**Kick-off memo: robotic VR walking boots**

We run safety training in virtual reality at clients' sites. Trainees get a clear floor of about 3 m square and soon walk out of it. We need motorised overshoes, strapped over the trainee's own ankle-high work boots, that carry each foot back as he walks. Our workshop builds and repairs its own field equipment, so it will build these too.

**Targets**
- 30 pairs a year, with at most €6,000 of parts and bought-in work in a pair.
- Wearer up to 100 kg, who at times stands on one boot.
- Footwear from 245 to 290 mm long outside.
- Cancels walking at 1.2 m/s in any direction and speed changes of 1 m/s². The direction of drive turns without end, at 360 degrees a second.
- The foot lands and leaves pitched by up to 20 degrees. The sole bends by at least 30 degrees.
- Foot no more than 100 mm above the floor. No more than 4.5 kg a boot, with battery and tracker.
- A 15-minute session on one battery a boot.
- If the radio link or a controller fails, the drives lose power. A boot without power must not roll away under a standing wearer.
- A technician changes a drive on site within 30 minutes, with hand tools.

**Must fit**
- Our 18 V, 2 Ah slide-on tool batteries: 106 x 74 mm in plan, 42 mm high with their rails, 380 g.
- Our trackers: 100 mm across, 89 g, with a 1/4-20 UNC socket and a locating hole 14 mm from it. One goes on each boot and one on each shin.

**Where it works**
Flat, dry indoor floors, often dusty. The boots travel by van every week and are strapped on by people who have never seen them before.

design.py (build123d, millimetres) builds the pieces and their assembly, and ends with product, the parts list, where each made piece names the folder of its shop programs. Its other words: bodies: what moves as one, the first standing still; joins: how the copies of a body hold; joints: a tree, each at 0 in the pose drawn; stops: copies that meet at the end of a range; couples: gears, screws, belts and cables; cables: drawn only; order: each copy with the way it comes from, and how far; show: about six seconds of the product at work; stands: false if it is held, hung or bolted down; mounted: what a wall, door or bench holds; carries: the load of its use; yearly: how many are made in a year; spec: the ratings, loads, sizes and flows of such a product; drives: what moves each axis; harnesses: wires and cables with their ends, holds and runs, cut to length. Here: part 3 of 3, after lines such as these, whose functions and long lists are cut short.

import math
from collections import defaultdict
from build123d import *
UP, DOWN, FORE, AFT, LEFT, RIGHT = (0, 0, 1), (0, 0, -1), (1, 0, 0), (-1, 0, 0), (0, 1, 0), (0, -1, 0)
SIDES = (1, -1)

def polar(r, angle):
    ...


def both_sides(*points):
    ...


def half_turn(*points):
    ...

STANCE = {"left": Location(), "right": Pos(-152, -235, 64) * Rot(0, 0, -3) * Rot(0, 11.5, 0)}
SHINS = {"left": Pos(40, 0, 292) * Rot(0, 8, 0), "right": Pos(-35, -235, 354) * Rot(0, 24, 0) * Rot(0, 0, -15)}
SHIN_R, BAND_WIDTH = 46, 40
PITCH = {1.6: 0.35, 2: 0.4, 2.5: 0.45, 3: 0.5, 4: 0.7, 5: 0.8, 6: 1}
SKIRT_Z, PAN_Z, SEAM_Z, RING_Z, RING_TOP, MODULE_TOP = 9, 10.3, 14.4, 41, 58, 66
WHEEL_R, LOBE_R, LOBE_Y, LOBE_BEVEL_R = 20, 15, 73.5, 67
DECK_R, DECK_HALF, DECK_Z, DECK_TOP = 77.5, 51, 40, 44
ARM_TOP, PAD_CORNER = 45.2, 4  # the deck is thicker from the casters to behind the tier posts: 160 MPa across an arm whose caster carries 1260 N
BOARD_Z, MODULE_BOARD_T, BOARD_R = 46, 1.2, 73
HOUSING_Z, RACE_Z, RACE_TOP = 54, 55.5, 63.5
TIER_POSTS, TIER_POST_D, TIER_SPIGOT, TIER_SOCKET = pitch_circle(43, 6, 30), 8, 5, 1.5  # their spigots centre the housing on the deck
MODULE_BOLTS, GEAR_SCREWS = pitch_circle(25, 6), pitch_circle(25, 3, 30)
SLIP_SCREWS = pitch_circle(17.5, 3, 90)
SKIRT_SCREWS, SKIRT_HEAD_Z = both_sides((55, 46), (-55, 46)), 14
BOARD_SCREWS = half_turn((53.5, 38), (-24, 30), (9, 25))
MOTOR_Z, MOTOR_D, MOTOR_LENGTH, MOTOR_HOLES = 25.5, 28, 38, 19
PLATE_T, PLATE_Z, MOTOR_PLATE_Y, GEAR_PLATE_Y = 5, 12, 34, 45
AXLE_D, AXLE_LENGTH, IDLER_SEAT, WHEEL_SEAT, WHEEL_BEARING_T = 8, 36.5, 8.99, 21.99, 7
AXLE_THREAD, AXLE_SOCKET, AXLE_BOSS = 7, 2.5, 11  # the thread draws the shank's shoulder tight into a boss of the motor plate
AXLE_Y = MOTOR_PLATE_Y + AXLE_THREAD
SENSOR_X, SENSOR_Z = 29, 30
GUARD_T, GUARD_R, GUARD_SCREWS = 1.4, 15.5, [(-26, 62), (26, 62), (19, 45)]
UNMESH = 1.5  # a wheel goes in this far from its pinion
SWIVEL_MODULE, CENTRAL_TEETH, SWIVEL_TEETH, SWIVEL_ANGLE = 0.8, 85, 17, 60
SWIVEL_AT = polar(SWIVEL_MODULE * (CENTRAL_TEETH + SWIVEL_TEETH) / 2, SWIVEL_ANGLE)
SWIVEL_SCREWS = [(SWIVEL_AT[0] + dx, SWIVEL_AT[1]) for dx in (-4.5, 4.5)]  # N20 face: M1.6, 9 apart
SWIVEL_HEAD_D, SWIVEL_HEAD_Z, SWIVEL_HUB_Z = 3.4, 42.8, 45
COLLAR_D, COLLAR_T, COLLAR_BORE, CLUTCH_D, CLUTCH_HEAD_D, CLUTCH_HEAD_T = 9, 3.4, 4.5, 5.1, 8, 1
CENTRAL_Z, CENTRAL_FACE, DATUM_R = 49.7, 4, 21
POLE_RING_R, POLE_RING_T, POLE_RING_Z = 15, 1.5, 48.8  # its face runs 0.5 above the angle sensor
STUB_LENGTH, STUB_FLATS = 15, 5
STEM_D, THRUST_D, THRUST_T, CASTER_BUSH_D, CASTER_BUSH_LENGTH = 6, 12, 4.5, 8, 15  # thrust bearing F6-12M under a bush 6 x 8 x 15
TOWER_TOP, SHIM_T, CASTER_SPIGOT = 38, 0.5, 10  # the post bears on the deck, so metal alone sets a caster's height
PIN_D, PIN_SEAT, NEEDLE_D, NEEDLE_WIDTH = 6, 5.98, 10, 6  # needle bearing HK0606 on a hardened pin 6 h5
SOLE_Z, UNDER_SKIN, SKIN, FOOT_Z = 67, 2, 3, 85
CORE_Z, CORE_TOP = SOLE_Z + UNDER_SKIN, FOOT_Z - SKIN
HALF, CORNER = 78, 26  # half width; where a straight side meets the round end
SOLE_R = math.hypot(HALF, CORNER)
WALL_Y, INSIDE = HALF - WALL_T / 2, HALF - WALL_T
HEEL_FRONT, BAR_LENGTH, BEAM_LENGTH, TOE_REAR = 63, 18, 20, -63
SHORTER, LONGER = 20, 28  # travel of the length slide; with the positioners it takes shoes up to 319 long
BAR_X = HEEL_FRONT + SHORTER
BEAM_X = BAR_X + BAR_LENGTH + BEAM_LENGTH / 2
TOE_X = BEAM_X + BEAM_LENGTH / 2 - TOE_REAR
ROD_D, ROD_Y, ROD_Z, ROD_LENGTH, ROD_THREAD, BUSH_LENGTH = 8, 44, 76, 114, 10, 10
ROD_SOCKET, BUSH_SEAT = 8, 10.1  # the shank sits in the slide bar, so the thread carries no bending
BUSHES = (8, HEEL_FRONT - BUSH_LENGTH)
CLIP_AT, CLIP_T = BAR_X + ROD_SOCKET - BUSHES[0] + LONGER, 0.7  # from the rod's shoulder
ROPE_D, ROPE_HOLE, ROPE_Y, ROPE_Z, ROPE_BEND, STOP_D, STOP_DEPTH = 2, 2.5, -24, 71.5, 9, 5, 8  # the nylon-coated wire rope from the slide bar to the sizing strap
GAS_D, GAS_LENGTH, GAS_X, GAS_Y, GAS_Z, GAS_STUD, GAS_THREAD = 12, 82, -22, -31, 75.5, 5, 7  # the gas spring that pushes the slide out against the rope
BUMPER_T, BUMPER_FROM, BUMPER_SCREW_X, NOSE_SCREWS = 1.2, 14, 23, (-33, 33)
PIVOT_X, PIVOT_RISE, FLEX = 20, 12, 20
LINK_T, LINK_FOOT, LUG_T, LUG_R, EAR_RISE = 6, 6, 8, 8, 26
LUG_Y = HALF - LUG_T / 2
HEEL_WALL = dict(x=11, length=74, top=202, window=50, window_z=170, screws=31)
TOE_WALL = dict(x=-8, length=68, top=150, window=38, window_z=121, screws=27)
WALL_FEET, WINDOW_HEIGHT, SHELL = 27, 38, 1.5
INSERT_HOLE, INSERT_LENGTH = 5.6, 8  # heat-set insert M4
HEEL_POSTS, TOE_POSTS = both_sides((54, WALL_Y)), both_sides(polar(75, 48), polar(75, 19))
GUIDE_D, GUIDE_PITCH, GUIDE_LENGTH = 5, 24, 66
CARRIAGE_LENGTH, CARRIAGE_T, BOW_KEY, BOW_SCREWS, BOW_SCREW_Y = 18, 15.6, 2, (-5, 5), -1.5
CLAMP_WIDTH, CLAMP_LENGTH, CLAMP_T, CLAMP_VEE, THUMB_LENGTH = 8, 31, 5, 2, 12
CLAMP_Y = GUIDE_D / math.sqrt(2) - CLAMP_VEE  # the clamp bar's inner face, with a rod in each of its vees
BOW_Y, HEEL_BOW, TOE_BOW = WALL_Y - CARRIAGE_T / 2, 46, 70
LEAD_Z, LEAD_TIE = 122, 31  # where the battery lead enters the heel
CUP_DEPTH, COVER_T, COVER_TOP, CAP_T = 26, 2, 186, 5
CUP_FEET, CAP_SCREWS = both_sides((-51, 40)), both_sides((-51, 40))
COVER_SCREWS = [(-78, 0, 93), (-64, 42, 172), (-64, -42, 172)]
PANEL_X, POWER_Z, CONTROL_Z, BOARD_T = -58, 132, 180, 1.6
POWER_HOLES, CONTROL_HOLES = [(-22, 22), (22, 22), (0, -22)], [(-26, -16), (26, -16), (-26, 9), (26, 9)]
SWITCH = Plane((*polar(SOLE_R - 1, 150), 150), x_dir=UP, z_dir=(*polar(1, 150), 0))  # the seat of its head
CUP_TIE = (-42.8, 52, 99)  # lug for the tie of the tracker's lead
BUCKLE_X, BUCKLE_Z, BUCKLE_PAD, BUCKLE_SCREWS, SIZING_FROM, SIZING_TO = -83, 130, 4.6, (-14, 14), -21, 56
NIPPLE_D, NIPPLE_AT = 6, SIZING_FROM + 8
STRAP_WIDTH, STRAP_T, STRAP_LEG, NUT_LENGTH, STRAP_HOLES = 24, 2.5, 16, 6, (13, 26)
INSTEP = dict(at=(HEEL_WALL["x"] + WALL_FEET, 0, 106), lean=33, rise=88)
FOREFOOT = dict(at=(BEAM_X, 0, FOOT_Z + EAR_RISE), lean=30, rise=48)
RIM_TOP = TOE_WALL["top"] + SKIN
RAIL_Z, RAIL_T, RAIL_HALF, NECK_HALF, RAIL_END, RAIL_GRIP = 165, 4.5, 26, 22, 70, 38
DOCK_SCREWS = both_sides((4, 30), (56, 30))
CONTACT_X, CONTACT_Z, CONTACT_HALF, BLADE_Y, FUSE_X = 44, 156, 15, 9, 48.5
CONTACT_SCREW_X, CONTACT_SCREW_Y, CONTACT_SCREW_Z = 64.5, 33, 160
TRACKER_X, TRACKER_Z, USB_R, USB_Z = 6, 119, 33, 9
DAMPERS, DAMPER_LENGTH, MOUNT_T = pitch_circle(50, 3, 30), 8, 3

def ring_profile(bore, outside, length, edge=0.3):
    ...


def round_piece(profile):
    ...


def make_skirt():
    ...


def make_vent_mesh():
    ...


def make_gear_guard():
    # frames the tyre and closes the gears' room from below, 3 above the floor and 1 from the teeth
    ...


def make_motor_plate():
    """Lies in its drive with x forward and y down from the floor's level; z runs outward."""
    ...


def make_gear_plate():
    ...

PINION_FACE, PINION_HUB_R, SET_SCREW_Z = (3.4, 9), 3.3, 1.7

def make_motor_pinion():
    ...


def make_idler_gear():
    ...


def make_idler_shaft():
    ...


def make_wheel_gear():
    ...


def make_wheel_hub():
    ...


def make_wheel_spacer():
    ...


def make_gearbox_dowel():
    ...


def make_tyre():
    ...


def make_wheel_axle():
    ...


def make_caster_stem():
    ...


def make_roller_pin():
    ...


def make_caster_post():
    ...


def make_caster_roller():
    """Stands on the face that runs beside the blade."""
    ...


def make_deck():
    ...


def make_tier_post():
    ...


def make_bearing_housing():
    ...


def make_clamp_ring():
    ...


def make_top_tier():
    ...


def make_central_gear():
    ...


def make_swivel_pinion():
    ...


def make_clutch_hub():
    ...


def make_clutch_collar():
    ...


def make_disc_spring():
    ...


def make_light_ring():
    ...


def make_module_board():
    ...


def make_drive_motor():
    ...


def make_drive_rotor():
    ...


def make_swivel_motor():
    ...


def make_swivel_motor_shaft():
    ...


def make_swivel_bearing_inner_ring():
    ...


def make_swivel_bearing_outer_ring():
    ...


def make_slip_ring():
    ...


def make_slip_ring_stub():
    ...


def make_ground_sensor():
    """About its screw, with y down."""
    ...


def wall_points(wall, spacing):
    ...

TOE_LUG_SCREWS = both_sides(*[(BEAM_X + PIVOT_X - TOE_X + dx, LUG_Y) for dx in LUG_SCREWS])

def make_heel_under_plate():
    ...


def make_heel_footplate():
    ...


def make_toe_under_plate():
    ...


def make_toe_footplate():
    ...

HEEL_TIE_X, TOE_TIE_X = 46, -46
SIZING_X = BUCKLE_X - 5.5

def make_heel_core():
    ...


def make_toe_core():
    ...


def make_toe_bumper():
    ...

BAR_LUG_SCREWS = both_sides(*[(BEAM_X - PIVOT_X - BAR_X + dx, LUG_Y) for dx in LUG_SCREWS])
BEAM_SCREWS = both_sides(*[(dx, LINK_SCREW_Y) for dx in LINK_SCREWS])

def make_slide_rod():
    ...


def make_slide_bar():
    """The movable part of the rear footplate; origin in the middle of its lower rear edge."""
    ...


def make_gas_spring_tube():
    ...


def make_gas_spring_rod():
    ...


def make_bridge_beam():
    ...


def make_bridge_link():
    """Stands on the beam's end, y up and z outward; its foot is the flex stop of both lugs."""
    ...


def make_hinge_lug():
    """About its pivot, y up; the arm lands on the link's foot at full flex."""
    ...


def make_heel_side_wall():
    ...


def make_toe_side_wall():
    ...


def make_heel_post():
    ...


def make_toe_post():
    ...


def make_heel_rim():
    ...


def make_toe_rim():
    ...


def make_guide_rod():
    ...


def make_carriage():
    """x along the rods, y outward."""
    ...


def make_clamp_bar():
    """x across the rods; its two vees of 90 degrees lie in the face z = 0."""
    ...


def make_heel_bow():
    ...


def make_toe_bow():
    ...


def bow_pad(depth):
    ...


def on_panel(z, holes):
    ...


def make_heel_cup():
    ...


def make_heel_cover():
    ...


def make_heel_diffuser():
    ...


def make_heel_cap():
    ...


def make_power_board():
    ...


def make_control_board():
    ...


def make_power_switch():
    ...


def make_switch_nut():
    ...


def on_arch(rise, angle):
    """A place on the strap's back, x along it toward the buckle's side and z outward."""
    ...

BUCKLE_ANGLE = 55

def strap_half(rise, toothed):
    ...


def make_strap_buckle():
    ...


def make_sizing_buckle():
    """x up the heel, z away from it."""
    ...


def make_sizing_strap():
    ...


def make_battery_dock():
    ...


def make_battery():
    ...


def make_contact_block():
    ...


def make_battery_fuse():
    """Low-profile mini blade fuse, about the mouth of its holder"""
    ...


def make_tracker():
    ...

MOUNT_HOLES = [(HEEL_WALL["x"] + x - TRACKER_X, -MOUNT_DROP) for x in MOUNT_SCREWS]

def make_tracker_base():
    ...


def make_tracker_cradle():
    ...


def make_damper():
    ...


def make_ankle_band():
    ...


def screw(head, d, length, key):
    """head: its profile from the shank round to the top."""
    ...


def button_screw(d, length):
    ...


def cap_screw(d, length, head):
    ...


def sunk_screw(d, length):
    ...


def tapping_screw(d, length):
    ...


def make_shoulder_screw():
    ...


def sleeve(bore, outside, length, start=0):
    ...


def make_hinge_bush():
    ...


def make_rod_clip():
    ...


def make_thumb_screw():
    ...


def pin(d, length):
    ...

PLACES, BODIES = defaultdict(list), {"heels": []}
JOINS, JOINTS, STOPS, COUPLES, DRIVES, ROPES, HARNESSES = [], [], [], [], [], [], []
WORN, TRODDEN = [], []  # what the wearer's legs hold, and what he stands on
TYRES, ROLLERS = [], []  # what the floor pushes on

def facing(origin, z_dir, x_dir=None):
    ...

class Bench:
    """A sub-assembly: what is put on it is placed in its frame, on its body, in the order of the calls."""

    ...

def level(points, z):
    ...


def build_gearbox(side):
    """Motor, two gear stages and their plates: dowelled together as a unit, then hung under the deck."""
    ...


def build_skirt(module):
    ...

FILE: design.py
def build_module(sole, name):
    """Gives the finished module, and the stub of its slip ring."""
    swivel = sole.joint(f"{name} swivel", (0, 0, RACE_Z + 4), UP)
    module = sole.aside(name, body=swivel)
    sides = [Bench(f"{module.name} {letter}", module.frame * Rot(0, 0, turn), swivel, module.steps) for letter, turn in (("A", 0), ("B", 180))]
    top = module.aside("top tier", body=sole.body)
    top.put("Top tier")
    top.unit("Swivel bearing inner ring", "Swivel bearing outer ring", Pos(0, 0, RACE_Z), swivel, DOWN)
    central = top.put("Central gear", way=DOWN)
    top.screws("Countersunk screw M3x12", level(GEAR_SCREWS, CENTRAL_Z), DOWN)
    top.put("Pole ring", Pos(0, 0, POLE_RING_Z), DOWN, glue=central)
    top.put("Datum magnet", Pos(DATUM_R, 0, CENTRAL_Z), DOWN, glue=central)

    module.put("Deck")
    module.screws("Tier post", level(TIER_POSTS, ARM_TOP), UP)
    module.screws("Countersunk screw M3x10", level(TIER_POSTS, DECK_Z), DOWN)
    steering = []
    for side, turn in zip(sides, (0, 180)):
        pinion = side.joint("swivel pinion", (*SWIVEL_AT, DECK_Z - 4), UP)
        on_shaft = Pos(*SWIVEL_AT, 0) * Rot(0, 0, turn)
        motor = [side.copy("Swivel motor", Pos(*SWIVEL_AT, DECK_Z)), side.copy("Swivel motor shaft", on_shaft * Pos(0, 0, DECK_Z), pinion)]
        side.step(motor, DOWN)
        side.screws("Cap screw M1.6x5", level(SWIVEL_SCREWS, SWIVEL_HEAD_Z), UP)
        clutch = side.aside("slip clutch", on_shaft * Pos(0, 0, SWIVEL_HUB_Z), pinion)
        hub = clutch.put("Clutch hub")
        gear = clutch.put("Swivel pinion", way=DOWN)
        clutch.put("Disc spring", Pos(0, 0, COLLAR_T), DOWN)
        clutch.put("Clutch collar", way=DOWN, press=hub)
        side.take(clutch, UP)
        side.at(on_shaft, pinion).screws("Set screw M2x3", [(4, 0, SWIVEL_HUB_Z + SET_SCREW_Z)], FORE, 120)
        COUPLES.append({"follows": pinion, "drive": swivel, "ratio": CENTRAL_TEETH / SWIVEL_TEETH, "between": [gear, central]})
        steering.append(motor)
    # two geared motors, 0.13 N m at stall and 330 rpm each, through 5 : 1, aim the module in the air. On the floor its heading error is fed to the wheel motors,
    # so a tyre that touches alone pulls no more than the 18 N that the swivel holds; a harder wrench slips the pinions' clutches
    DRIVES.extend({"joint": swivel, "by": motor, "rated": 0.18, "peak": 0.6, "speed": 360} for motor in steering)
    slip_ring = module.unit("Slip ring", "Slip ring stub", Pos(0, 0, DECK_Z), sole.body, DOWN, 60)
    module.screws("Button screw M2.5x6", level(SLIP_SCREWS, DECK_Z - 2.4), DOWN)
    drives = [build_gearbox(side) for side in sides]
    sensor = module.put("Ground sensor", facing((SENSOR_X, GEAR_PLATE_Y + PLATE_T, SENSOR_Z), LEFT), LEFT)
    module.screws("Button screw M2.5x8", [(SENSOR_X, GEAR_PLATE_Y + PLATE_T + 4, SENSOR_Z)], LEFT)
    module.screws("Board spacer", level(BOARD_SCREWS, DECK_TOP), UP)
    board = module.put("Module board", Pos(0, 0, BOARD_Z), UP)
    module.screws("Button screw M2.5x8", level(BOARD_SCREWS, BOARD_Z + MODULE_BOARD_T), UP)
    wire_module(sides, board, [motor for motor, _ in drives], [motor[0] for motor in steering], slip_ring[0], sensor)

    module.take(build_skirt(module), DOWN)
    module.screws("Button screw M3x30", level(SKIRT_SCREWS, SKIRT_HEAD_Z), DOWN)
    for side, (_, wheel) in zip(sides, drives):
        side.take(wheel, [(UNMESH, 0, -0.5), (0, 0, -45)])
        side.screws("Wheel axle", [(0, AXLE_Y, WHEEL_R)], LEFT, 55)
        side.put("Gear guard", way=DOWN)
        side.screws("Guard screw", level(GUARD_SCREWS, SKIRT_Z - GUARD_T), DOWN)
    module.put("Bearing housing", way=UP)
    module.take(top, UP)
    module.put("Light ring", way=UP)
    module.put("Clamp ring", way=UP)
    module.screws("Countersunk screw M3x14", level(TIER_POSTS, MODULE_TOP), UP)
    return module, slip_ring[1]


def build_walls(sole, name, wall, posts):
    """Two side walls with the positioner between them, and the posts, screwed up through the sole."""
    travel = (wall["window"] - CARRIAGE_LENGTH) / 2
    slide = sole.joint(f"{name.lower()} positioner", (wall["x"], 0, wall["window_z"]), FORE, kind="slide", range=[-travel, travel])
    joint, pair, walls = JOINTS[-1], sole.aside(f"{name.lower()} walls"), {}
    reach = Pos(wall["x"], 0, wall["window_z"]) * Rot(0, 0, 180 * (name == "Toe"))
    piece = pair.put(f"{name} bow", reach, body=slide)
    pair.put(f"{name} pad", reach, AFT if name == "Toe" else FORE, 80, body=slide, glue=piece)
    for s in SIDES:
        side = pair.aside("left" if s > 0 else "right", Pos(wall["x"], s * WALL_Y, 0))
        walls[s] = side.put(f"{name} side wall")
        JOINS.extend([insert, walls[s], "press"] for insert in side.screws("Insert M4", level(half_turn((WALL_FEET, 0)), FOOT_Z), DOWN))
        window = side.at(Pos(0, 0, wall["window_z"]) * Rot(0, 0, 90 - 90 * s), slide)
        carriage = window.put("Carriage", way=LEFT)
        window.put("Insert M3", facing((0, BOW_KEY - CARRIAGE_T / 2, 0), RIGHT), RIGHT, press=carriage)
        rods = [side.put("Guide rod", facing((0, 0, wall["window_z"] + end * GUIDE_PITCH / 2), FORE), FORE, 80, glue=walls[s]) for end in SIDES]
        pair.take(side, (0, s, 0))
        outside = Bench(pair.name, window.frame, slide, pair.steps)
        outside.screws("Tapping screw 2.2x9.5", [(0, BOW_SCREW_Y, z) for z in BOW_SCREWS], LEFT)
        # 0.2 N m on each knob clamps its rods with 330 N, and the pair holds 320 N
        joint["holds_by"] = [outside.put("Clamp bar", facing((0, CLAMP_Y, 0), LEFT, UP), LEFT), rods[1]]
        outside.screws("Thumb screw", [(0, CLAMP_Y + CLAMP_T, 0)], LEFT)
    STOPS.extend({"joint": slide, "at": end * travel, "between": [carriage, walls[-1]]} for end in SIDES)
    sole.take(pair, UP, 140)
    sole.screws("Button screw M4x25", level(wall_points(wall, WALL_FEET), SOLE_Z), DOWN)
    standing = sole.screws(f"{name} post", level(posts, FOOT_Z), UP, 140)
    sole.screws("Button screw M3x25", level(posts, SOLE_Z), DOWN)
    return walls[-1], standing[len(posts) // 2:]


def build_strap(frame, name, strap, outward, screw_piece, screw_y):
    bench = frame.aside(f"{name.lower()} strap", Pos(*strap["at"]) * Rot(0, strap["lean"], 0) * facing((0, 0, 0), (outward, 0, 0), (0, outward, 0)))
    bench.steps = frame.steps
    names = [bench.copy(f"{name} buckle strap"), bench.copy(f"{name} ladder strap"), bench.copy(f"{name} buckle", on_arch(strap["rise"], BUCKLE_ANGLE))]
    bench.step(names, LEFT, 150)
    for s in SIDES:
        frame.screws(screw_piece, [(strap["at"][0], s * screw_y, strap["at"][2])], (0, s, 0))


def build_tracker(heel, outward, power_board, cup):
    mount = heel.aside("tracker mount", facing((TRACKER_X, outward * HALF, TRACKER_Z), (0, outward, 0), (-outward, 0, 0)))
    mount.put("Tracker base")
    mount.screws("Damper", level(DAMPERS, MOUNT_T), UP)
    mount.screws("Countersunk screw M3x6", level(DAMPERS, 0), DOWN)
    heel.take(mount, (0, outward, 0))
    wall = Bench(heel.name, mount.frame, heel.body, heel.steps)
    wall.screws("Tapping screw 2.9x13", [(-outward * x, y, MOUNT_T) for x, y in MOUNT_HOLES], UP)
    cradle = wall.aside("tracker", Pos(0, 0, MOUNT_T + DAMPER_LENGTH))
    cradle.put("Tracker cradle")
    tracker = cradle.put("Tracker", Pos(0, 0, MOUNT_T), UP)
    cradle.screws("Tripod screw", [(0, 0, 0)], DOWN)
    wall.take(cradle, UP)
    wall.screws("Button screw M3x8", level(DAMPERS, MOUNT_T + DAMPER_LENGTH + 5), UP, 50)
    wire_tracker(heel, cradle, tracker, power_board, cup, outward)

def build_toe(boot, body):
    toe = boot.aside("toe frame", Pos(TOE_X, 0, 0), body)
    under = toe.put("Toe under plate", Pos(0, 0, SOLE_Z))
    core = toe.put("Toe core", way=UP)
    TRODDEN.append(toe.put("Toe footplate", Pos(0, 0, CORE_TOP), UP))
    lugs = [toe.put("Hinge lug", facing((BEAM_X + PIVOT_X - TOE_X, s * LUG_Y, FOOT_Z + PIVOT_RISE), LEFT, AFT), UP) for s in SIDES]
    toe.screws("Button screw M3x25", level(TOE_LUG_SCREWS, SOLE_Z), DOWN)
    for s, lug in zip(SIDES, lugs):
        toe.put("Hinge bush", facing((BEAM_X + PIVOT_X - TOE_X, s * (HALF - LUG_T), FOOT_Z + PIVOT_RISE), (0, s, 0)), [(0, -s * 10, 0), (0, 0, 30)], press=lug)
    toe.put("Toe bumper", way=FORE, travel=80)
    for s in SIDES:
        toe.screws("Tapping screw 2.9x6.5", [(BUMPER_SCREW_X, s * (HALF + BUMPER_T), ROD_Z)], (0, s, 0))
    for angle in NOSE_SCREWS:
        toe.at(Rot(0, 0, angle)).screws("Tapping screw 2.9x6.5", [(SOLE_R + BUMPER_T, 0, ROD_Z)], FORE)
    _, standing = build_walls(Bench(boot.name, toe.frame, body, toe.steps), "Toe", TOE_WALL, TOE_POSTS)
    return toe, dict(toe_under=under, toe_core=core, toe_lug=lugs[0], toe_posts=standing)


def build_dock(toe):
    deck = toe.aside("dock")
    dock = deck.put("Battery dock")
    contacts = deck.put("Contact block", way=UP)
    for s in SIDES:
        deck.screws("Tapping screw 2.9x25", [(CONTACT_SCREW_X, s * CONTACT_SCREW_Y, CONTACT_SCREW_Z)], (0, s, 0))
    deck.put("Battery fuse", Pos(FUSE_X, 0, CONTACT_Z), DOWN, press=contacts)
    deck.put("Toe rim", Pos(0, 0, TOE_WALL["top"]), DOWN)
    deck.screws("Tapping screw 2.9x13", level(DOCK_SCREWS, TOE_WALL["top"]), DOWN)
    toe.take(deck, UP)
    toe.screws("Tapping screw 2.9x13", level(wall_points(TOE_WALL, TOE_WALL["screws"]), RIM_TOP), UP)
    toe.screws("Button screw M3x8", level(TOE_POSTS, RIM_TOP), UP)
    return dict(dock=dock, contacts=contacts)


def build_boot(name, outward):
    """outward: the side of the boot that faces away from the other leg."""
    boot = Bench(name, STANCE[name], "heels")
    pivot_z = FOOT_Z + PIVOT_RISE
    length = boot.joint("length", (BUSHES[1], 0, ROD_Z), FORE, kind="slide", range=[-SHORTER, LONGER])
    length_joint = JOINTS[-1]
    sizing = boot.joint("sizing strap", (SIZING_X, 0, BUCKLE_Z), UP, kind="slide", range=[-LONGER, SHORTER])
    rear = boot.joint("rear flex", (BEAM_X - PIVOT_X, 0, pivot_z), RIGHT, on=length, range=[0, FLEX], holds_by="load")
    front = boot.joint("front flex", (BEAM_X + PIVOT_X, 0, pivot_z), RIGHT, on=rear, range=[0, FLEX], holds_by="load")

    # Heel sole with the length slide
    core = boot.put("Heel core")
    ways_in = ([(-14, 0, 0), (0, 0, 20)], FORE)
    bushes = [boot.put("Slide bush", facing((x, s * ROD_Y, ROD_Z), FORE), way, glue=core) for x, way in zip(BUSHES, ways_in) for s in SIDES]
    # its 180 N keep the rope taut against the toe wheels' peak pull of 170 N; its rod is turned into the slide bar
    boot.step([boot.copy("Gas spring tube", facing((GAS_X, GAS_Y, GAS_Z), FORE)), boot.copy("Gas spring rod", facing((BAR_X, GAS_Y, GAS_Z), FORE), length)], UP)
    slide = boot.aside("slide", Pos(BAR_X, 0, 0), length)
    bar = slide.put("Slide bar", Pos(0, 0, SOLE_Z))
    slide.screws("Slide rod", [(ROD_SOCKET, s * ROD_Y, ROD_Z) for s in SIDES], AFT)
    lugs = [slide.put("Hinge lug", facing((BEAM_X - PIVOT_X - BAR_X, s * LUG_Y, pivot_z), RIGHT), UP) for s in SIDES]
    slide.screws("Button screw M3x25", level(BAR_LUG_SCREWS, SOLE_Z), DOWN)
    for s, lug in zip(SIDES, lugs):
        slide.put("Hinge bush", facing((BEAM_X - PIVOT_X - BAR_X, s * (HALF - LUG_T), pivot_z), (0, s, 0)), [(0, -s * 10, 0), (0, 0, 30)], press=lug)
    boot.take(slide, FORE, 100)
    clips = [boot.put("Rod clip", facing((BAR_X + ROD_SOCKET - CLIP_AT, s * ROD_Y, ROD_Z), AFT, DOWN), UP, body=length) for s in SIDES]
    boot.put("Rope stop", facing((BAR_X + BAR_LENGTH - STOP_DEPTH, ROPE_Y, ROPE_Z), FORE), FORE, body=length)
    boot.put("Heel under plate", Pos(0, 0, SOLE_Z), DOWN)
    footplate = boot.put("Heel footplate", Pos(0, 0, CORE_TOP), UP)
    wall, _ = build_walls(boot, "Heel", HEEL_WALL, HEEL_POSTS)
    for s in SIDES:
        boot.put("Heel rim", Pos(HEEL_WALL["x"], s * WALL_Y, HEEL_WALL["top"]), UP)
    rim_top = HEEL_WALL["top"] + SKIN
    boot.screws("Button screw M3x8", level(HEEL_POSTS, rim_top), UP)
    boot.screws("Tapping screw 2.9x13", level(both_sides((HEEL_WALL["x"] + HEEL_WALL["screws"], WALL_Y)), rim_top), UP)

    # Electronics on the heel cup
    panel = boot.aside("electronics")
    cup = panel.put("Heel cup")
    boards = []
    for piece, z, holes in (("Power board", POWER_Z, POWER_HOLES), ("Control board", CONTROL_Z, CONTROL_HOLES)):
        boards.append(panel.put(piece, facing((PANEL_X, 0, z), AFT, RIGHT), AFT))
        panel.at(Pos(-BOARD_T, 0, 0)).screws("Tapping screw 2.2x6.5", on_panel(z, holes), AFT)
    boot.take(panel, AFT, 80)
    boot.screws("Tapping screw 2.9x25", level(CUP_FEET, SOLE_Z), DOWN)

    # Bridge and toe
    bridge = boot.aside("bridge", Pos(BEAM_X, 0, 0), rear)
    beam = bridge.put("Bridge beam", Pos(0, 0, SOLE_Z))
    links = [bridge.put("Bridge link", facing((0, s * INSIDE, FOOT_Z), (0, s, 0), (-s, 0, 0)), UP) for s in SIDES]
    bridge.screws("Cap screw M4x16", level(BEAM_SCREWS, SOLE_Z + 8), DOWN)
    toe, named = build_toe(boot, front)
    for part, x in ((bridge, BEAM_X - PIVOT_X), (toe, BEAM_X + PIVOT_X)):
        boot.take(part, FORE)
        for s in SIDES:
            boot.screws("Shoulder screw", [(x, s * (INSIDE + LINK_T + 10), pivot_z)], (0, s, 0), body=rear)
    build_strap(boot.at(Location(), rear), "Forefoot", FOREFOOT, outward, "Button screw M5x12", INSIDE + LINK_T)
    build_strap(boot, "Instep", INSTEP, outward, "Button screw M5x20", HALF)

    # Drive modules and the wiring
    stubs = []
    for part, sole in (("heel", boot), ("toe", boot.at(Pos(TOE_X, 0, 0), front))):
        module, stub = build_module(sole, part)
        sole.take(module, DOWN)
        sole.screws("Countersunk screw M4x25", level(MODULE_BOLTS, FOOT_Z), UP, path=[(0, 0, 28), (6, 0, 0), (0, 0, 130)])
        stubs.append(stub)
    named.update(build_dock(boot.at(Pos(TOE_X, 0, 0), front)), heel_core=core, heel_wall=wall)
    wire_boot(boot, stubs, boards, named)
    build_tracker(boot, outward, boards[0], cup)

    # Cover with the sizing buckle, lit rim and battery
    back = boot.aside("back")
    back.put("Heel cover")
    on_pad = facing((BUCKLE_X, 0, BUCKLE_Z), AFT, UP)
    length_joint["holds_by"] = [back.copy("Sizing buckle", on_pad), back.copy("Sizing strap", on_pad, sizing)]
    back.step([*length_joint["holds_by"], back.copy("Rope nipple", on_pad * Pos(NIPPLE_AT, 0, 4.1), sizing)], AFT)
    back.screws("Button screw M3x8", [(BUCKLE_X + BUCKLE_PAD, 0, BUCKLE_Z + dz) for dz in BUCKLE_SCREWS], FORE, 70)
    seat = back.at(SWITCH.location)
    switch = seat.put("Power switch", way=UP)
    seat.put("Switch nut", Pos(0, 0, -5), DOWN)
    wire_switch(boot, seat, switch, boards[0])
    boot.take(back, AFT, 80)
    boot.at(Pos(-2, 0, 0)).screws("Tapping screw 2.9x13", COVER_SCREWS, AFT, 50)
    boot.put("Heel diffuser", way=UP)
    boot.put("Heel cap", way=UP)
    boot.screws("Tapping screw 2.9x13", level(CAP_SCREWS, HEEL_WALL["top"] + 2.5) + level(both_sides((HEEL_WALL["x"] - HEEL_WALL["screws"], WALL_Y)), HEEL_WALL["top"] + CAP_T), UP)
    boot.put("Battery", Pos(TOE_X, 0, 0), [(-RAIL_GRIP - 1, 0, 0), (0, 0, 60)], body=front, snap=named["dock"])

    STOPS.extend([{"joint": length, "at": -SHORTER, "between": [bar, footplate]}, {"joint": length, "at": LONGER, "between": [clips[0], bushes[0]]},
                  {"joint": rear, "at": 0, "between": [beam, bar]}, {"joint": rear, "at": FLEX, "between": [links[0], lugs[0]]},
                  {"joint": front, "at": 0, "between": [named["toe_under"], beam]}, {"joint": front, "at": FLEX, "between": [named["toe_lug"], links[0]]}])
    COUPLES.append({"follows": sizing, "drive": length, "ratio": -1, "cable": True})
    rope = [(length, (BAR_X + BAR_LENGTH - 3, ROPE_Y, ROPE_Z), AFT), ("heels", (HEEL_FRONT - 5, ROPE_Y + 1, ROPE_Z), AFT), ("heels", (SIZING_X + ROPE_BEND, 0, ROPE_Z), AFT),
            ("heels", (SIZING_X, 0, ROPE_Z + ROPE_BEND), UP), (sizing, (SIZING_X, 0, BUCKLE_Z + NIPPLE_AT), UP)]
    ROPES.append({"d": ROPE_D, "finish": "black plastic", "through": [[body, boot.point(p), boot.way(v)] for body, p, v in rope]})
    WORN.append(footplate)
    TRODDEN.append(footplate)
    return boot


def build_ankle(name):
    ankle = Bench(f"{name} ankle", SHINS[name], "heels")
    WORN.append(ankle.put("Ankle band"))
    ankle.put("Tracker", facing((SHIN_R + 6, 0, 0), FORE), FORE)
    return ankle


# ======== Wiring
BUS = [("+18V", "AWG20 red", 3.6), ("+18V", "AWG20 red", 3.6), ("CANH", "AWG26 white", 0.05), ("GND", "AWG20 black", 3.6), ("GND", "AWG20 black", 3.6), ("CANL", "AWG26 blue", 0.05)]


def fused(feed):
    """The bus up to its fuse on the power board."""
    return [(net.replace("+18V", f"+18V>{feed}"), size, amps) for net, size, amps in BUS]


def signals(*nets, amps=0.05):
    colours = iter(("yellow", "green", "blue", "white"))
    return [(net, "AWG28 " + ("black" if net == "GND" else "red" if net[0] == "+" else next(colours)), amps) for net in nets]


def lead(bench, copy, at, out, row, pitch, by="lead"):
    return {"on": copy, "by": by, "at": bench.point(at), "out": bench.way(out), "row": bench.way(row), "pitch": pitch}


def socket(board, number, **more):
    return {"board": board, "ref": f"J{number}", **more}


def harness(bench, name, start, end, wires, *runs, ties={}, pins=None):
    """runs: (cover, stations from end a to end b); a number among the stations is a free length."""
    pins = pins or [(k, k) for k in range(1, len(wires) + 1)]
    HARNESSES.append({"name": f"{bench.name} {name}", "after": bench.steps[-1]["put"][-1], "ends": {"a": start, "b": end},
                      "holds": {tie: {"tie": copy, "at": bench.point(at), "along": bench.way(along)} for tie, (copy, at, along) in ties.items()},
                      "runs": [{"via": [bench.point(s) if isinstance(s, tuple) else s for s in via], **({"cover": cover} if cover else {})} for cover, via in runs],
                      "wires": [[net, f"a.{a}", f"b.{b}", f"{size} silicone", amps] for (net, size, amps), (a, b) in zip(wires, pins)]})


def wire_module(sides, board, wheel_motors, swivel_motors, slip_ring, sensor):
    back, (x, y) = MOTOR_LENGTH - MOTOR_PLATE_Y, SWIVEL_AT
    own = {"keyed": "the leads are too short to be crossed"}
    for n, (side, s) in enumerate(zip(sides, "AB")):
        motor = wheel_motors[1 - n]  # a wheel motor's leads come out on the other side
        harness(side, "wheel motor", lead(side, motor, (40, back, 19), LEFT, FORE, 2.2), socket(board, 2 + n, **own),
                [(f"{phase}_{s}", f"AWG20 {colour}", 6) for phase, colour in zip("UVW", ("yellow", "green", "blue"))], (None, ["a", 29, "b"]))
        harness(side, "Hall sensors", lead(side, motor, (30, back, 22), LEFT, FORE, 1), socket(board, 4 + n, **own),
                signals("+5V", "GND", f"H1_{s}", f"H2_{s}", f"H3_{s}", f"TEMP_{s}"), (None, ["a", 23, "b"]))
        harness(side, "swivel motor", lead(side, swivel_motors[n], (x + 9, y, DECK_Z - 27), FORE, LEFT, 1.25), socket(board, 6 + n, **own),
                signals(f"M1_{s}", f"M2_{s}", "+3V3", f"E1_{s}", f"E2_{s}", "GND", amps=0.25), (None, ["a", 33, "b"]))
    side = sides[0]
    harness(side, "slip ring", lead(side, slip_ring, (0, 11, 17), LEFT, FORE, 2), socket(board, 1, row=side.way(AFT)), BUS, (None, ["a", 29, "b"]))
    harness(side, "ground sensor", lead(side, sensor, (SENSOR_X + 4, GEAR_PLATE_Y + PLATE_T + 2, 20), FORE, LEFT, 1), socket(board, 8), signals("+3V3", "FLOOR", "GND"), (None, ["a", 23, "b"]))


def wire_boot(boot, stubs, boards, named):
    power, control = boards
    toe = lambda x, y, z: (TOE_X + x, y, z)
    either, stub_z, outside = "either socket feeds either module", DECK_Z + STUB_LENGTH, -HALF - 3
    inline = lambda way, other: {"on": named["toe_core"], "by": "Micro-Fit 2x3", "at": boot.point(toe(-14, -HALF - 1, (CORE_Z + CORE_TOP) / 2)), "out": boot.way(way),
                                 "row": boot.way(UP), "mates": f"{boot.name} {other}"}  # in the side window, where fingers reach it
    # a slip ring's upper leads get their housing once they are through the central gear; the finished module then comes off with its plug
    harness(boot, "heel module", lead(boot, stubs[0], (0, 0, stub_z), UP, FORE, 1.2), socket(power, 2, keyed=either, fitted_in_place=True), fused("FEED1"),
            ("twisted", ["a", 105, (-16, 9, ROD_Z - 1), (-44, 24, ROD_Z), (-61, 19, FOOT_Z), "b"]))
    harness(boot, "toe module", lead(boot, stubs[1], toe(0, 0, stub_z), UP, FORE, 1.2), {**inline(FORE, "toe feed.a"), "fitted_in_place": True}, BUS,
            (None, ["a", 100, toe(0, -18, ROD_Z - 1), toe(5, -66, ROD_Z - 1), "b"]))
    harness(boot, "toe feed", inline(AFT, "toe module.b"), socket(power, 3, keyed=either, fitted_in_place=True), fused("FEED2"),
            ("twisted", ["a", 25, "toe"]),
            ("braid", ["toe", 140, (BEAM_X - PIVOT_X, outside, FOOT_Z + EAR_RISE + 4), "heel"]),
            ("braid", ["heel", 163, (28, outside + 1, ROD_Z), (6, -65, ROD_Z), (-30, -58, ROD_Z), (-50, -55, ROD_Z), (-63, -38, ROD_Z), (-63, -20, FOOT_Z), "b"]),
            ties={"toe": (named["toe_core"], toe(TOE_TIE_X, outside, ROD_Z), AFT), "heel": (named["heel_core"], (HEEL_TIE_X, outside, ROD_Z), AFT)})
    harness(boot, "battery", lead(boot, named["contacts"], toe(CONTACT_X + 11, 0, CONTACT_Z), DOWN, LEFT, 5, "solder"), socket(power, 1, fitted_in_place=True),
            [("GND", "AWG16 black", 14.4), ("BAT", "AWG16 red", 14.4)],
            ("braid", ["a", 58, toe(64, -2, 139), toe(78, -14, 130), "nose"]),
            ("braid", ["nose", 48, "post"]),
            ("braid", ["post", 240, toe(15, outside - 6, 87), toe(-45, outside - 8, 93), (BAR_X, outside - 8, 116), "heel"]),
            ("braid", ["heel", 130, (30, -WALL_Y, LEAD_Z), (-CORNER, -WALL_Y, LEAD_Z), (-44, -62, LEAD_Z + 1), (-57, -50, LEAD_Z + 3), "b"]),
            ties={"nose": (named["toe_posts"][1], toe(*polar(81.5, -19), 122), (-0.35, -0.72, -0.6)), "post": (named["toe_posts"][0], toe(*polar(81.5, -48), 98), (-0.63, -0.57, -0.53)),
                  "heel": (named["heel_wall"], (HEEL_WALL["x"] + LEAD_TIE, 2 - HALF, LEAD_Z - 1.5), (-0.97, 0.2, 0.14))})
    harness(boot, "controller", socket(power, 4), socket(control, 1), signals("+5V", "GND", "CANH", "CANL", "VSENSE", "ALIVE", amps=0.45), (None, ["a", 24, "b"]))


def wire_switch(boot, seat, switch, power):
    harness(boot, "power switch", lead(seat, switch, (0, 0, -15), DOWN, LEFT, 3), socket(power, 5), signals("LOGIC", "ON"), (None, ["a", 85, (-58, 42, 132), (-68, 32, 118), (-73, 22, 134), "b"]))


def wire_tracker(boot, seat, tracker, power, cup, outward):
    plug = {"on": tracker, "by": "micro USB", "at": seat.point((0, -USB_R, MOUNT_T + USB_Z)), "out": boot.way(DOWN), "row": boot.way(FORE)}
    out, (x, y, z) = lambda x, y, z: (x, outward * y, z), CUP_TIE
    harness(boot, "tracker", plug, socket(power, 6), [("+5V", "AWG26 red", 0.5), ("GND", "AWG26 black", 0.5)],
            ("sleeve", ["a", 106, out(-4, 102, 58), out(-22, 96, 76), out(-29, 80, 88), out(-36, 68, 92), "cup", 84 if outward > 0 else 100, out(-66, 34, 104), (-75, 12, 138), "b"]),
            ties={"cup": (cup, out(x - 5.2, y + 3, z), out(*polar(1, 240), 0))}, pins=[(1, 1), (5, 3)])


PAIR = Bench("pair", Location(), "heels")
PAIR.take(build_boot("left", 1))
PAIR.take(build_boot("right", -1), RIGHT)
for leg in STANCE:
    PAIR.take(build_ankle(leg), UP)


def copies(piece, shape):
    return [place * shape for place in PLACES[piece]]


if __name__ == "__main__":
    assembly = Compound(children=[
        *copies("Heel core", make_heel_core()),  # Heel core
        *copies("Slide bush", sleeve(ROD_D + 0.04, 10, BUSH_LENGTH)),  # Slide bush
        *copies("Gas spring tube", make_gas_spring_tube()),  # Gas spring tube
        *copies("Gas spring rod", make_gas_spring_rod()),  # Gas spring rod
        *copies("Slide bar", make_slide_bar()),  # Slide bar
        *copies("Slide rod", make_slide_rod()),  # Slide rod
        *copies("Hinge lug", make_hinge_lug()),  # Hinge lug
        *copies("Button screw M3x25", button_screw(3, 25)),  # Button screw M3x25
        *copies("Hinge bush", make_hinge_bush()),  # Hinge bush
        *copies("Rod clip", make_rod_clip()),  # Rod clip
        *copies("Rope stop", sleeve(ROPE_D, STOP_D - 0.1, 6)),  # Rope stop
        *copies("Heel under plate", make_heel_under_plate()),  # Heel under plate
        *copies("Heel footplate", make_heel_footplate()),  # Heel footplate
        *copies("Heel bow", make_heel_bow()),  # Heel bow
        *copies("Heel pad", bow_pad(HEEL_BOW)),  # Heel pad
        *copies("Heel side wall", make_heel_side_wall()),  # Heel side wall
        *copies("Insert M4", sleeve(4, INSERT_HOLE + 0.08, INSERT_LENGTH, -INSERT_LENGTH)),  # Insert M4
        *copies("Carriage", make_carriage()),  # Carriage
        *copies("Insert M3", sleeve(3, 4, 4, -4)),  # Insert M3
        *copies("Guide rod", make_guide_rod()),  # Guide rod
        *copies("Tapping screw 2.2x9.5", tapping_screw(2.2, 9.5)),  # Tapping screw 2.2x9.5
        *copies("Clamp bar", make_clamp_bar()),  # Clamp bar
        *copies("Thumb screw", make_thumb_screw()),  # Thumb screw
        *copies("Tapping screw 2.9x13", tapping_screw(2.9, 13)),  # Tapping screw 2.9x13
        *copies("Button screw M4x25", button_screw(4, 25)),  # Button screw M4x25
        *copies("Heel post", make_heel_post()),  # Heel post
        *copies("Heel rim", make_heel_rim()),  # Heel rim
        *copies("Button screw M3x8", button_screw(3, 8)),  # Button screw M3x8
        *copies("Heel cup", make_heel_cup()),  # Heel cup
        *copies("Power board", make_power_board()),  # Power board
        *copies("Tapping screw 2.2x6.5", tapping_screw(2.2, 6.5)),  # Tapping screw 2.2x6.5
        *copies("Control board", make_control_board()),  # Control board
        *copies("Tapping screw 2.9x25", tapping_screw(2.9, 25)),  # Tapping screw 2.9x25
        *copies("Bridge beam", make_bridge_beam()),  # Bridge beam
        *copies("Bridge link", make_bridge_link()),  # Bridge link
        *copies("Cap screw M4x16", cap_screw(4, 16, 7)),  # Cap screw M4x16
        *copies("Toe under plate", make_toe_under_plate()),  # Toe under plate
        *copies("Toe core", make_toe_core()),  # Toe core
        *copies("Toe footplate", make_toe_footplate()),  # Toe footplate
        *copies("Toe bumper", make_toe_bumper()),  # Toe bumper
        *copies("Tapping screw 2.9x6.5", tapping_screw(2.9, 6.5)),  # Tapping screw 2.9x6.5
        *copies("Toe bow", make_toe_bow()),  # Toe bow
        *copies("Toe pad", bow_pad(TOE_BOW)),  # Toe pad
        *copies("Toe side wall", make_toe_side_wall()),  # Toe side wall
        *copies("Toe post", make_toe_post()),  # Toe post
        *copies("Shoulder screw", make_shoulder_screw()),  # Shoulder screw
        *copies("Forefoot buckle strap", strap_half(FOREFOOT["rise"], toothed=False)),  # Forefoot buckle strap
        *copies("Forefoot ladder strap", strap_half(FOREFOOT["rise"], toothed=True)),  # Forefoot ladder strap
        *copies("Forefoot buckle", make_strap_buckle()),  # Forefoot buckle
        *copies("Button screw M5x12", button_screw(5, 12)),  # Button screw M5x12
        *copies("Instep buckle strap", strap_half(INSTEP["rise"], toothed=False)),  # Instep buckle strap
        *copies("Instep ladder strap", strap_half(INSTEP["rise"], toothed=True)),  # Instep ladder strap
        *copies("Instep buckle", make_strap_buckle()),  # Instep buckle
        *copies("Button screw M5x20", button_screw(5, 20)),  # Button screw M5x20
        *copies("Top tier", make_top_tier()),  # Top tier
        *copies("Swivel bearing inner ring", make_swivel_bearing_inner_ring()),  # Swivel bearing inner ring
        *copies("Swivel bearing outer ring", make_swivel_bearing_outer_ring()),  # Swivel bearing outer ring
        *copies("Central gear", make_central_gear()),  # Central gear
        *copies("Countersunk screw M3x12", sunk_screw(3, 12)),  # Countersunk screw M3x12
        *copies("Pole ring", sleeve(2 * POLE_RING_R - 3, 2 * POLE_RING_R + 3, POLE_RING_T)),  # Pole ring
        *copies("Datum magnet", pin(4, 2)),  # Datum magnet
        *copies("Deck", make_deck()),  # Deck
        *copies("Swivel motor", make_swivel_motor()),  # Swivel motor
        *copies("Swivel motor shaft", make_swivel_motor_shaft()),  # Swivel motor shaft
        *copies("Cap screw M1.6x5", cap_screw(1.6, 5, 3)),  # Cap screw M1.6x5
        *copies("Swivel pinion", make_swivel_pinion()),  # Swivel pinion
        *copies("Clutch hub", make_clutch_hub()),  # Clutch hub
        *copies("Clutch collar", make_clutch_collar()),  # Clutch collar
        *copies("Disc spring", make_disc_spring()),  # Disc spring
        *copies("Set screw M2x3", screw([(1, 0)], 2, 3, 0.9)),  # Set screw M2x3
        *copies("Slip ring", make_slip_ring()),  # Slip ring
        *copies("Slip ring stub", make_slip_ring_stub()),  # Slip ring stub
        *copies("Button screw M2.5x6", button_screw(2.5, 6)),  # Button screw M2.5x6
        *copies("Motor plate", make_motor_plate()),  # Motor plate
        *copies("Drive motor", make_drive_motor()),  # Drive motor
        *copies("Drive rotor", make_drive_rotor()),  # Drive rotor
        *copies("Motor pinion", make_motor_pinion()),  # Motor pinion
        *copies("Bearing 684 outer ring", sleeve(5.7, 9, 4)),  # Bearing 684 outer ring
        *copies("Bearing 684 inner ring", sleeve(4, 5.6, 4)),  # Bearing 684 inner ring
        *copies("Button screw M3x10", button_screw(3, 10)),  # Button screw M3x10
        *copies("Button screw M2.5x8", button_screw(2.5, 8)),  # Button screw M2.5x8
        *copies("Gearbox dowel", make_gearbox_dowel()),  # Gearbox dowel
        *copies("Gear plate", make_gear_plate()),  # Gear plate
        *copies("Idler shaft", make_idler_shaft()),  # Idler shaft
        *copies("Idler gear", make_idler_gear()),  # Idler gear
        *copies("Wheel hub", make_wheel_hub()),  # Wheel hub
        *copies("Tyre", make_tyre()),  # Tyre
        *copies("Wheel gear", make_wheel_gear()),  # Wheel gear
        *copies("Bearing 608 outer ring", sleeve(12.1, 22, WHEEL_BEARING_T)),  # Bearing 608 outer ring
        *copies("Bearing 608 inner ring", sleeve(8, 12, WHEEL_BEARING_T)),  # Bearing 608 inner ring
        *copies("Wheel spacer", make_wheel_spacer()),  # Wheel spacer
        *copies("Ground sensor", make_ground_sensor()),  # Ground sensor
        *copies("Board spacer", sleeve(2.7, 5, BOARD_Z - DECK_TOP)),  # Board spacer
        *copies("Module board", make_module_board()),  # Module board
        *copies("Skirt", make_skirt()),  # Skirt
        *copies("Vent mesh", make_vent_mesh()),  # Vent mesh
        *copies("Caster post", make_caster_post()),  # Caster post
        *copies("Caster bush", sleeve(STEM_D + 0.04, CASTER_BUSH_D, CASTER_BUSH_LENGTH)),  # Caster bush
        *copies("Caster stem", make_caster_stem()),  # Caster stem
        *copies("Roller pin", make_roller_pin()),  # Roller pin
        *copies("Caster roller", make_caster_roller()),  # Caster roller
        *copies("Needle bearing", round_piece(ring_profile(PIN_D + 0.04, NEEDLE_D, NEEDLE_WIDTH))),  # Needle bearing
        *copies("Roller screw", screw([(1.5, 0), (4, 0), (4, 0.7), (3.6, 1)], 3, 5, 2)),  # Roller screw
        *copies("Thrust bearing lower ring", round_piece(ring_profile(STEM_D, THRUST_D - 0.2, THRUST_T - 1.3))),  # Thrust bearing lower ring
        *copies("Thrust bearing upper ring", sleeve(STEM_D + 0.2, THRUST_D, 1.3, THRUST_T - 1.3)),  # Thrust bearing upper ring
        *copies("Button screw M4x6", button_screw(4, 6)),  # Button screw M4x6
        *copies("Caster shim", sleeve(CASTER_SPIGOT, 16, SHIM_T)),  # Caster shim
        *copies("Button screw M3x30", button_screw(3, 30)),  # Button screw M3x30
        *copies("Wheel axle", make_wheel_axle()),  # Wheel axle
        *copies("Gear guard", make_gear_guard()),  # Gear guard
        *copies("Guard screw", sunk_screw(2.2, 6.5)),  # Guard screw
        *copies("Tier post", make_tier_post()),  # Tier post
        *copies("Bearing housing", make_bearing_housing()),  # Bearing housing
        *copies("Light ring", make_light_ring()),  # Light ring
        *copies("Clamp ring", make_clamp_ring()),  # Clamp ring
        *copies("Countersunk screw M3x10", sunk_screw(3, 10)),  # Countersunk screw M3x10
        *copies("Countersunk screw M3x14", sunk_screw(3, 14)),  # Countersunk screw M3x14
        *copies("Countersunk screw M4x25", sunk_screw(4, 25)),  # Countersunk screw M4x25
        *copies("Battery dock", make_battery_dock()),  # Battery dock
        *copies("Contact block", make_contact_block()),  # Contact block
        *copies("Battery fuse", make_battery_fuse()),  # Battery fuse
        *copies("Toe rim", make_toe_rim()),  # Toe rim
        *copies("Tracker base", make_tracker_base()),  # Tracker base
        *copies("Damper", make_damper()),  # Damper
        *copies("Countersunk screw M3x6", sunk_screw(3, 6)),  # Countersunk screw M3x6
        *copies("Tracker cradle", make_tracker_cradle()),  # Tracker cradle
        *copies("Tracker", make_tracker()),  # Tracker
        *copies("Tripod screw", button_screw(6.35, 9.5)),  # Tripod screw
        *copies("Heel cover", make_heel_cover()),  # Heel cover
        *copies("Sizing buckle", make_sizing_buckle()),  # Sizing buckle
        *copies("Sizing strap", make_sizing_strap()),  # Sizing strap
        *copies("Rope nipple", pin(NIPPLE_D, 3)),  # Rope nipple
        *copies("Power switch", make_power_switch()),  # Power switch
        *copies("Switch nut", make_switch_nut()),  # Switch nut
        *copies("Heel diffuser", make_heel_diffuser()),  # Heel diffuser
        *copies("Heel cap", make_heel_cap()),  # Heel cap
        *copies("Battery", make_battery()),  # Battery
        *copies("Ankle band", make_ankle_band()),  # Ankle band
    ])


def made(material, finish, *names):
    return {name: {"folder": name.lower().replace(" ", "_"), "material": material, "finish": finish} for name in names}


def bought(what, finish, material, grams, *threads):
    return {"bought": what, "finish": finish, "material": material, "grams": grams, **({"threads": list(threads)} if threads else {})}


def thread(d, start, end, male=False):
    return {"male": male, "d": d, "pitch": {**PITCH, 2.2: -0.8, 6.35: 1.27, 12: 0.75}[d], "from": list(start), "to": list(end)}


def strap_set(name, what, grams):
    nut = lambda side: thread(5, (side * INSIDE, 0, 0), (side * (INSIDE - NUT_LENGTH), 0, 0))
    return {f"{name} buckle strap": bought(what, "#3a3a3c plastic", "TPU", grams, nut(1)), f"{name} ladder strap": bought(what, "#2a2a2c plastic", "TPU", grams + 4, nut(-1)),
            f"{name} buckle": bought(what, "#a89c8c paint", "aluminium 6061-T6", 15)}


def moves(**amounts):
    """The same move for every joint whose name ends in that word."""
    return {j["name"]: amount for word, amount in amounts.items() for j in JOINTS if j["name"].rstrip(" 1234").endswith(word.replace("_", " "))}


DRIVE_MOTOR = "brushless motor 2838, 18 V 100 W peak, 720 rpm/V, 0.14 ohm, with Hall sensors and thermistor"
SWIVEL_MOTOR = "geared DC motor N20, 12 V 3 W, 100:1, with encoder"
SWIVEL_BEARING = "thin-section four-point contact bearing 60x76x8, rubber-sealed on both sides"
SLIP_RING = "capsule slip ring 22 mm, 4 x 10 A and 2 signal circuits"
SIZING_BUCKLE = "ratchet buckle with 20 mm ladder strap and screw nipple for wire rope"
GAS_SPRING = "gas spring 12/4, 50 stroke, 180 N"
THRUST_BEARING = "thrust ball bearing F6-12M, 6x12x4.5, 2.2 kN static"
NYLON, CARBON = "#1e1e20 plastic", "#141416 plastic"

product = {
    "name": "Robotic VR walking boots",
    "yearly": 30,
    "pieces": {
        **made("PA12", NYLON, "Skirt", "Gear guard", "Heel core", "Toe core", "Heel side wall", "Toe side wall", "Carriage", "Heel bow", "Toe bow", "Heel cup", "Heel cover", "Battery dock", "Tracker base",
               "Tracker cradle", "Toe bumper"),
        **made("PA12", "#a8f5d0 plastic", "Light ring"),
        **made("PA12", "#eab8f5 plastic", "Heel diffuser"),
        **made("PA12", "white plastic", "Heel cap"),
        **made("phenolic laminate", CARBON, "Heel under plate", "Heel footplate", "Toe under plate", "Toe footplate", "Heel rim", "Toe rim"),
        **made("aluminium 7075-T6", "aluminium", "Deck", "Motor plate", "Gear plate", "Gearbox dowel"),
        **made("aluminium 7075-T6", "#232326 anodised", "Clamp bar", "Slide rod", "Slide bar", "Bridge beam", "Bridge link", "Hinge lug"),
        **made("aluminium 6061-T6", "aluminium", "Wheel hub", "Caster post", "Tier post", "Bearing housing", "Clamp ring", "Top tier", "Heel post", "Toe post", "Guide rod"),
        **made("alloy steel 42CrMo4", "blackened steel", "Motor pinion", "Idler gear", "Idler shaft", "Wheel gear", "Wheel axle", "Caster stem"),
        **made("case-hardening steel 16MnCr5", "steel", "Roller pin"),
        **made("stainless steel 303", "stainless steel", "Clutch hub", "Clutch collar"),
        **made("brass C360", "brass", "Swivel pinion"),
        **made("phenolic laminate", "#7a4a26 plastic", "Central gear"),
        **made("acetal (POM)", "black plastic", "Wheel spacer", "Caster roller"),
        **made("TPU", "black rubber", "Tyre"),
        **made("FR4", "green plastic", "Module board", "Power board", "Control board"),
        "Drive motor": bought(DRIVE_MOTOR, "dark grey paint", "steel", 62, *[thread(3, (0, s * MOTOR_HOLES / 2, 0), (0, s * MOTOR_HOLES / 2, -4.5)) for s in SIDES]),
        "Drive rotor": bought(DRIVE_MOTOR, "steel", "steel", 26),
        "Swivel motor": bought(SWIVEL_MOTOR, "zinc steel", "steel", 10, *[thread(1.6, (s * 4.5, 0, 0), (s * 4.5, 0, -3)) for s in SIDES]),
        "Swivel motor shaft": bought(SWIVEL_MOTOR, "steel", "steel", 1),
        "Swivel bearing inner ring": bought(SWIVEL_BEARING, "steel", "bearing steel 100Cr6", 45),
        "Swivel bearing outer ring": bought(SWIVEL_BEARING, "steel", "bearing steel 100Cr6", 41),
        "Thrust bearing lower ring": bought(THRUST_BEARING, "steel", "bearing steel 100Cr6", 1.4),
        "Thrust bearing upper ring": bought(THRUST_BEARING, "steel", "bearing steel 100Cr6", 0.8),
        "Needle bearing": bought("drawn cup needle roller bearing HK0606, 6x10x6, greased, 1.2 kN static", "steel", "bearing steel 100Cr6", 1.5),
        "Roller screw": bought("wafer head socket screw M3x5, head 8x1", "stainless steel", "stainless steel 304", 0.6, thread(3, (0, 0, 0), (0, 0, -5), True)),
        "Disc spring": bought("disc spring DIN 2093 B10, 10x5.2x0.4, free height 0.7", "blackened steel", "spring steel", 0.2),
        "Caster bush": bought("polymer plain bush 6x8x15, 80 MPa static", "dark grey plastic", "PA6-GF30", 0.5),
        "Caster shim": bought("shim washer DIN 988 10x16x0.5", "steel", "steel", 0.5),
        "Vent mesh": bought("self-adhesive dust filter mesh 33x56", "black fabric", "fabric", 0.2),
        "Gas spring tube": bought(GAS_SPRING, "black paint", "steel", 27),
        "Gas spring rod": bought(GAS_SPRING, "blackened steel", "steel", 8, thread(4, (0, 0, 0), (0, 0, GAS_STUD), True)),
        "Rope stop": bought("copper stop sleeve, crimped on 1.5 mm wire rope", "copper", "copper", 0.8),
        "Slip ring": bought(SLIP_RING, "black plastic", "ABS", 16),
        "Slip ring stub": bought(SLIP_RING, "black plastic", "ABS", 8),
        "Ground sensor": bought("reflective infrared proximity sensor 3.3 V, with leads", "black plastic", "PC", 2),

        "Pole ring": bought("magnetic encoder ring 33x27x1.5, 48 poles", "dark grey plastic", "ferrite", 2),
        "Board spacer": bought("nylon spacer 2.7x5x2", "white plastic", "PA6", 0.05),
        "Battery": bought("keyed slide-on lithium-ion tool battery 18 V 2 Ah, with protection and thermistor", "#18181a plastic", "PC-ABS", 380),
        "Contact block": bought("terminal block for 18 V slide-on batteries, 30 A, with a blade fuse holder in its plus pole", "black plastic", "PA6-GF30", 10),
        "Battery fuse": bought("low-profile mini blade fuse 15 A 58 V", "blue plastic", "PA6", 0.4),
        "Power switch": bought("latching push switch 12 mm, 30 V 0.1 A, with leads", "black plastic", "PA6", 4, thread(12, (0, 0, 0), (0, 0, -10), True)),
        "Switch nut": bought("panel nut M12x0.75", "zinc steel", "steel", 1, thread(12, (0, 0, 0), (0, 0, 2.5))),
        "Tracker": bought("Vive tracker with its own cell and radio", "#202023 plastic", "PC-ABS", 89, thread(6.35, (0, 0, 0), (0, 0, 8))),
        "Ankle band": bought("neoprene tracker band with 1/4-20 stud", "black fabric", "fabric", 25, thread(6.35, (SHIN_R + 6, 0, 0), (SHIN_R + 12.5, 0, 0), True)),
        "Damper": bought("rubber bobbin mount 10x8, M3 female both ends", "black rubber", "rubber NR", 1.5, thread(3, (0, 0, 0), (0, 0, 3.8)), thread(3, (0, 0, 8), (0, 0, 4.2))),
        "Tripod screw": bought("button head screw 1/4-20 UNC x 3/8", "blackened steel", "steel", 3.5, thread(6.35, (0, 0, 0), (0, 0, -9.5), True)),
        **strap_set("Instep", "ratchet binding strap 24 x 270", 9),
        **strap_set("Forefoot", "ratchet binding strap 24 x 200", 6),
        "Sizing buckle": bought(SIZING_BUCKLE, "black plastic", "PA6-GF30", 20, *[thread(3, (dz, 0, 0), (dz, 0, 4)) for dz in BUCKLE_SCREWS]),
        "Sizing strap": bought(SIZING_BUCKLE, "black plastic", "PA6", 5),
        "Rope nipple": bought(SIZING_BUCKLE, "zinc steel", "steel", 0.6),
        "Heel pad": bought("self-adhesive foam strip 12x3, 75 long", "black foam", "foam", 0.3),
        "Toe pad": bought("self-adhesive foam strip 12x3, 80 long", "black foam", "foam", 0.3),
        "Slide bush": bought("PTFE-lined plain bush 8x10x10", "zinc steel", "steel", 2),
        "Hinge bush": bought("flanged polymer bush 6x8x8", "dark grey plastic", "acetal (POM)", 0.3),
        "Shoulder screw": bought("low-head shoulder screw 6x10, M5", "stainless steel", "stainless steel 304", 4.5, thread(5, (0, 0, -10), (0, 0, -16), True)),
        "Thumb screw": bought("thumb screw M3x12 with knurled 16 mm plastic knob", "black plastic", "steel", 1.7, thread(3, (0, 0, 0), (0, 0, -THUMB_LENGTH), True)),
        **{f"Bearing {size} {ring} ring": {"bought": f"BEARING {size}"} for size in (684, 608) for ring in ("inner", "outer")},
        **{name: {"bought": f"{standard} {name.split()[-1]}", "finish": finish} for name in PLACES
           for kind, standard, finish in (("Button screw", "ISO7380", "stainless steel"), ("Cap screw", "ISO4762", "stainless steel"), ("Countersunk screw", "ISO10642", "stainless steel"),
                                          ("Set screw", "ISO4026", "stainless steel"), ("Tapping screw", "TAPPING", "blackened steel")) if name.startswith(kind)},
        **{f"Tapping screw {size}": {"bought": f"TAPPING {size}", "finish": "zinc steel"} for size in ("2.9x6.5", "2.9x25")},
        "Button screw M3x10": {"bought": "ISO7380 M3x10 10.9", "finish": "blackened steel"},
        "Guard screw": bought("countersunk tapping screw ISO 7050 ST2.2x6.5", "zinc steel", "steel", 0.15, thread(2.2, (0, 0, -0.8), (0, 0, -6.5), True)),
        "Insert M3": {"bought": "INSERT M3x4"},
        "Insert M4": bought("brass heat-set insert M4x8, 6.3 over the knurl, for a 5.6 hole", "brass", "brass C360", 1, thread(4, (0, 0, 0), (0, 0, -INSERT_LENGTH))),
        "Rod clip": {"bought": "DIN6799 5"},
        "Datum magnet": {"bought": "MAGNET 4x2"},
    },
    "bodies": BODIES,
    # the inserts are set with heat, not pressed cold; the battery's snap is its own sprung latch; screws in metal take thread locker, which isn't listed
    "joins": JOINS,
    "joints": JOINTS,
    "stops": STOPS,
    "couples": COUPLES,
    # a boot's four wheels pull 160 N; a wearer of 100 kg at 1 m/s2 takes 130
    "drives": DRIVES,
    # Each boot's rails:
    #   18 V, 14 A, or 16 A from a tired pack at 14 V (30 A peak, at which the module boards cap the wheel drivers, as full torque at 1.2 m/s would draw 37 A): battery, 15 A fuse in its contact block, AWG16 silicone lead (21 A), high-side switch on the power board,
    #     then for each module a 10 A fuse and 2 x AWG20 a pole through its slip ring
    #   5 V, 1 A: converter on the power board behind a 1 A fuse and a diode, for the controller with its radio and lights, and for the heel tracker's USB lead
    #   12 V 1.5 A, 5 V 0.8 A and 3.3 V 0.2 A: regulators on each module board
    # On each module board: two wheel motors on DRV8323 gate drivers with six 40 V transistors each (J2, J3) with Hall sensors and thermistor (J4, J5); two swivel motors on DRV8871 drivers with encoders (J6, J7);
    # the ground sensor (J8); the angle and datum sensors are on the board.
    # The motors do the braking: on a stop by radio, 0.2 s without a radio message, lost tracking or low charge (14 V under load) they ramp to rest at 1 m/s2, and at rest they hold the boot actively.
    # Unless a module's processor holds ENABLE high, transistors join their phases through a 10 A limiter of 0.07 ohm, also in a boot that is off, where two coin cells hold the gates.
    # A boot then resists with 950 N for each m/s, up to 250 N (1.4 N m a wheel), and with 210 N at 1.2 m/s.
    # The drives have 18 V only while the power switch is on and the controller pulses its ALIVE line; the stop button cuts them after its ramp, a hung controller or a broken wire at once.
    # A 1.5 s timer on the control board, which the radio chip restarts with each message, gates that line.
    "harnesses": HARNESSES,
    "cables": ROPES,
    "order": PAIR.steps,
    "show": [{"light": True, "seconds": 0.5},
             {"move": moves(A_wheel=-720, B_wheel=720, roller=-2400, right_rear_flex=12, right_front_flex=14), "seconds": 1.6},
             {"move": moves(swivel=90, right_rear_flex=0, right_front_flex=0), "seconds": 1.2},
             {"move": moves(A_wheel=0, B_wheel=0, roller=0, left_rear_flex=12, left_front_flex=14), "seconds": 1.6},
             {"move": moves(swivel=-180, length=-SHORTER, left_rear_flex=0, left_front_flex=0), "seconds": 1.6}],
    # a wearer of 100 kg on the standing boot; under his heel the floor pushes back through the module, by its two tyres or, at heel strike, its two rear casters or one alone
    "carries": [{"on": TRODDEN[:2], "newtons": 1000}, {"on": TYRES[:2], "newtons": 1000, "way": UP}, {"on": ROLLERS[2:4] + ROLLERS[6:8], "newtons": 1000, "way": UP},
                {"on": ROLLERS[2:4], "newtons": 1260, "way": UP}],
    "stands": False,
    "mounted": WORN,
    "spec": {"grams": 7300, "volts": 18},
}
product["pieces"]["Wheel axle"]["threads"] = [thread(5, (0, 0, -1.2), (0, 0, -AXLE_THREAD), True)]
product["pieces"]["Motor plate"]["threads"] = [thread(5, (0, -WHEEL_R, AXLE_THREAD), (0, -WHEEL_R, 0))]
product["pieces"]["Slide rod"]["threads"] = [thread(6, (0, 0, -2), (0, 0, -ROD_THREAD), True)]
product["pieces"]["Slide bar"]["threads"] = [thread(6, (ROD_SOCKET + 1, s * ROD_Y, ROD_Z - SOLE_Z), (BAR_LENGTH, s * ROD_Y, ROD_Z - SOLE_Z)) for s in SIDES]
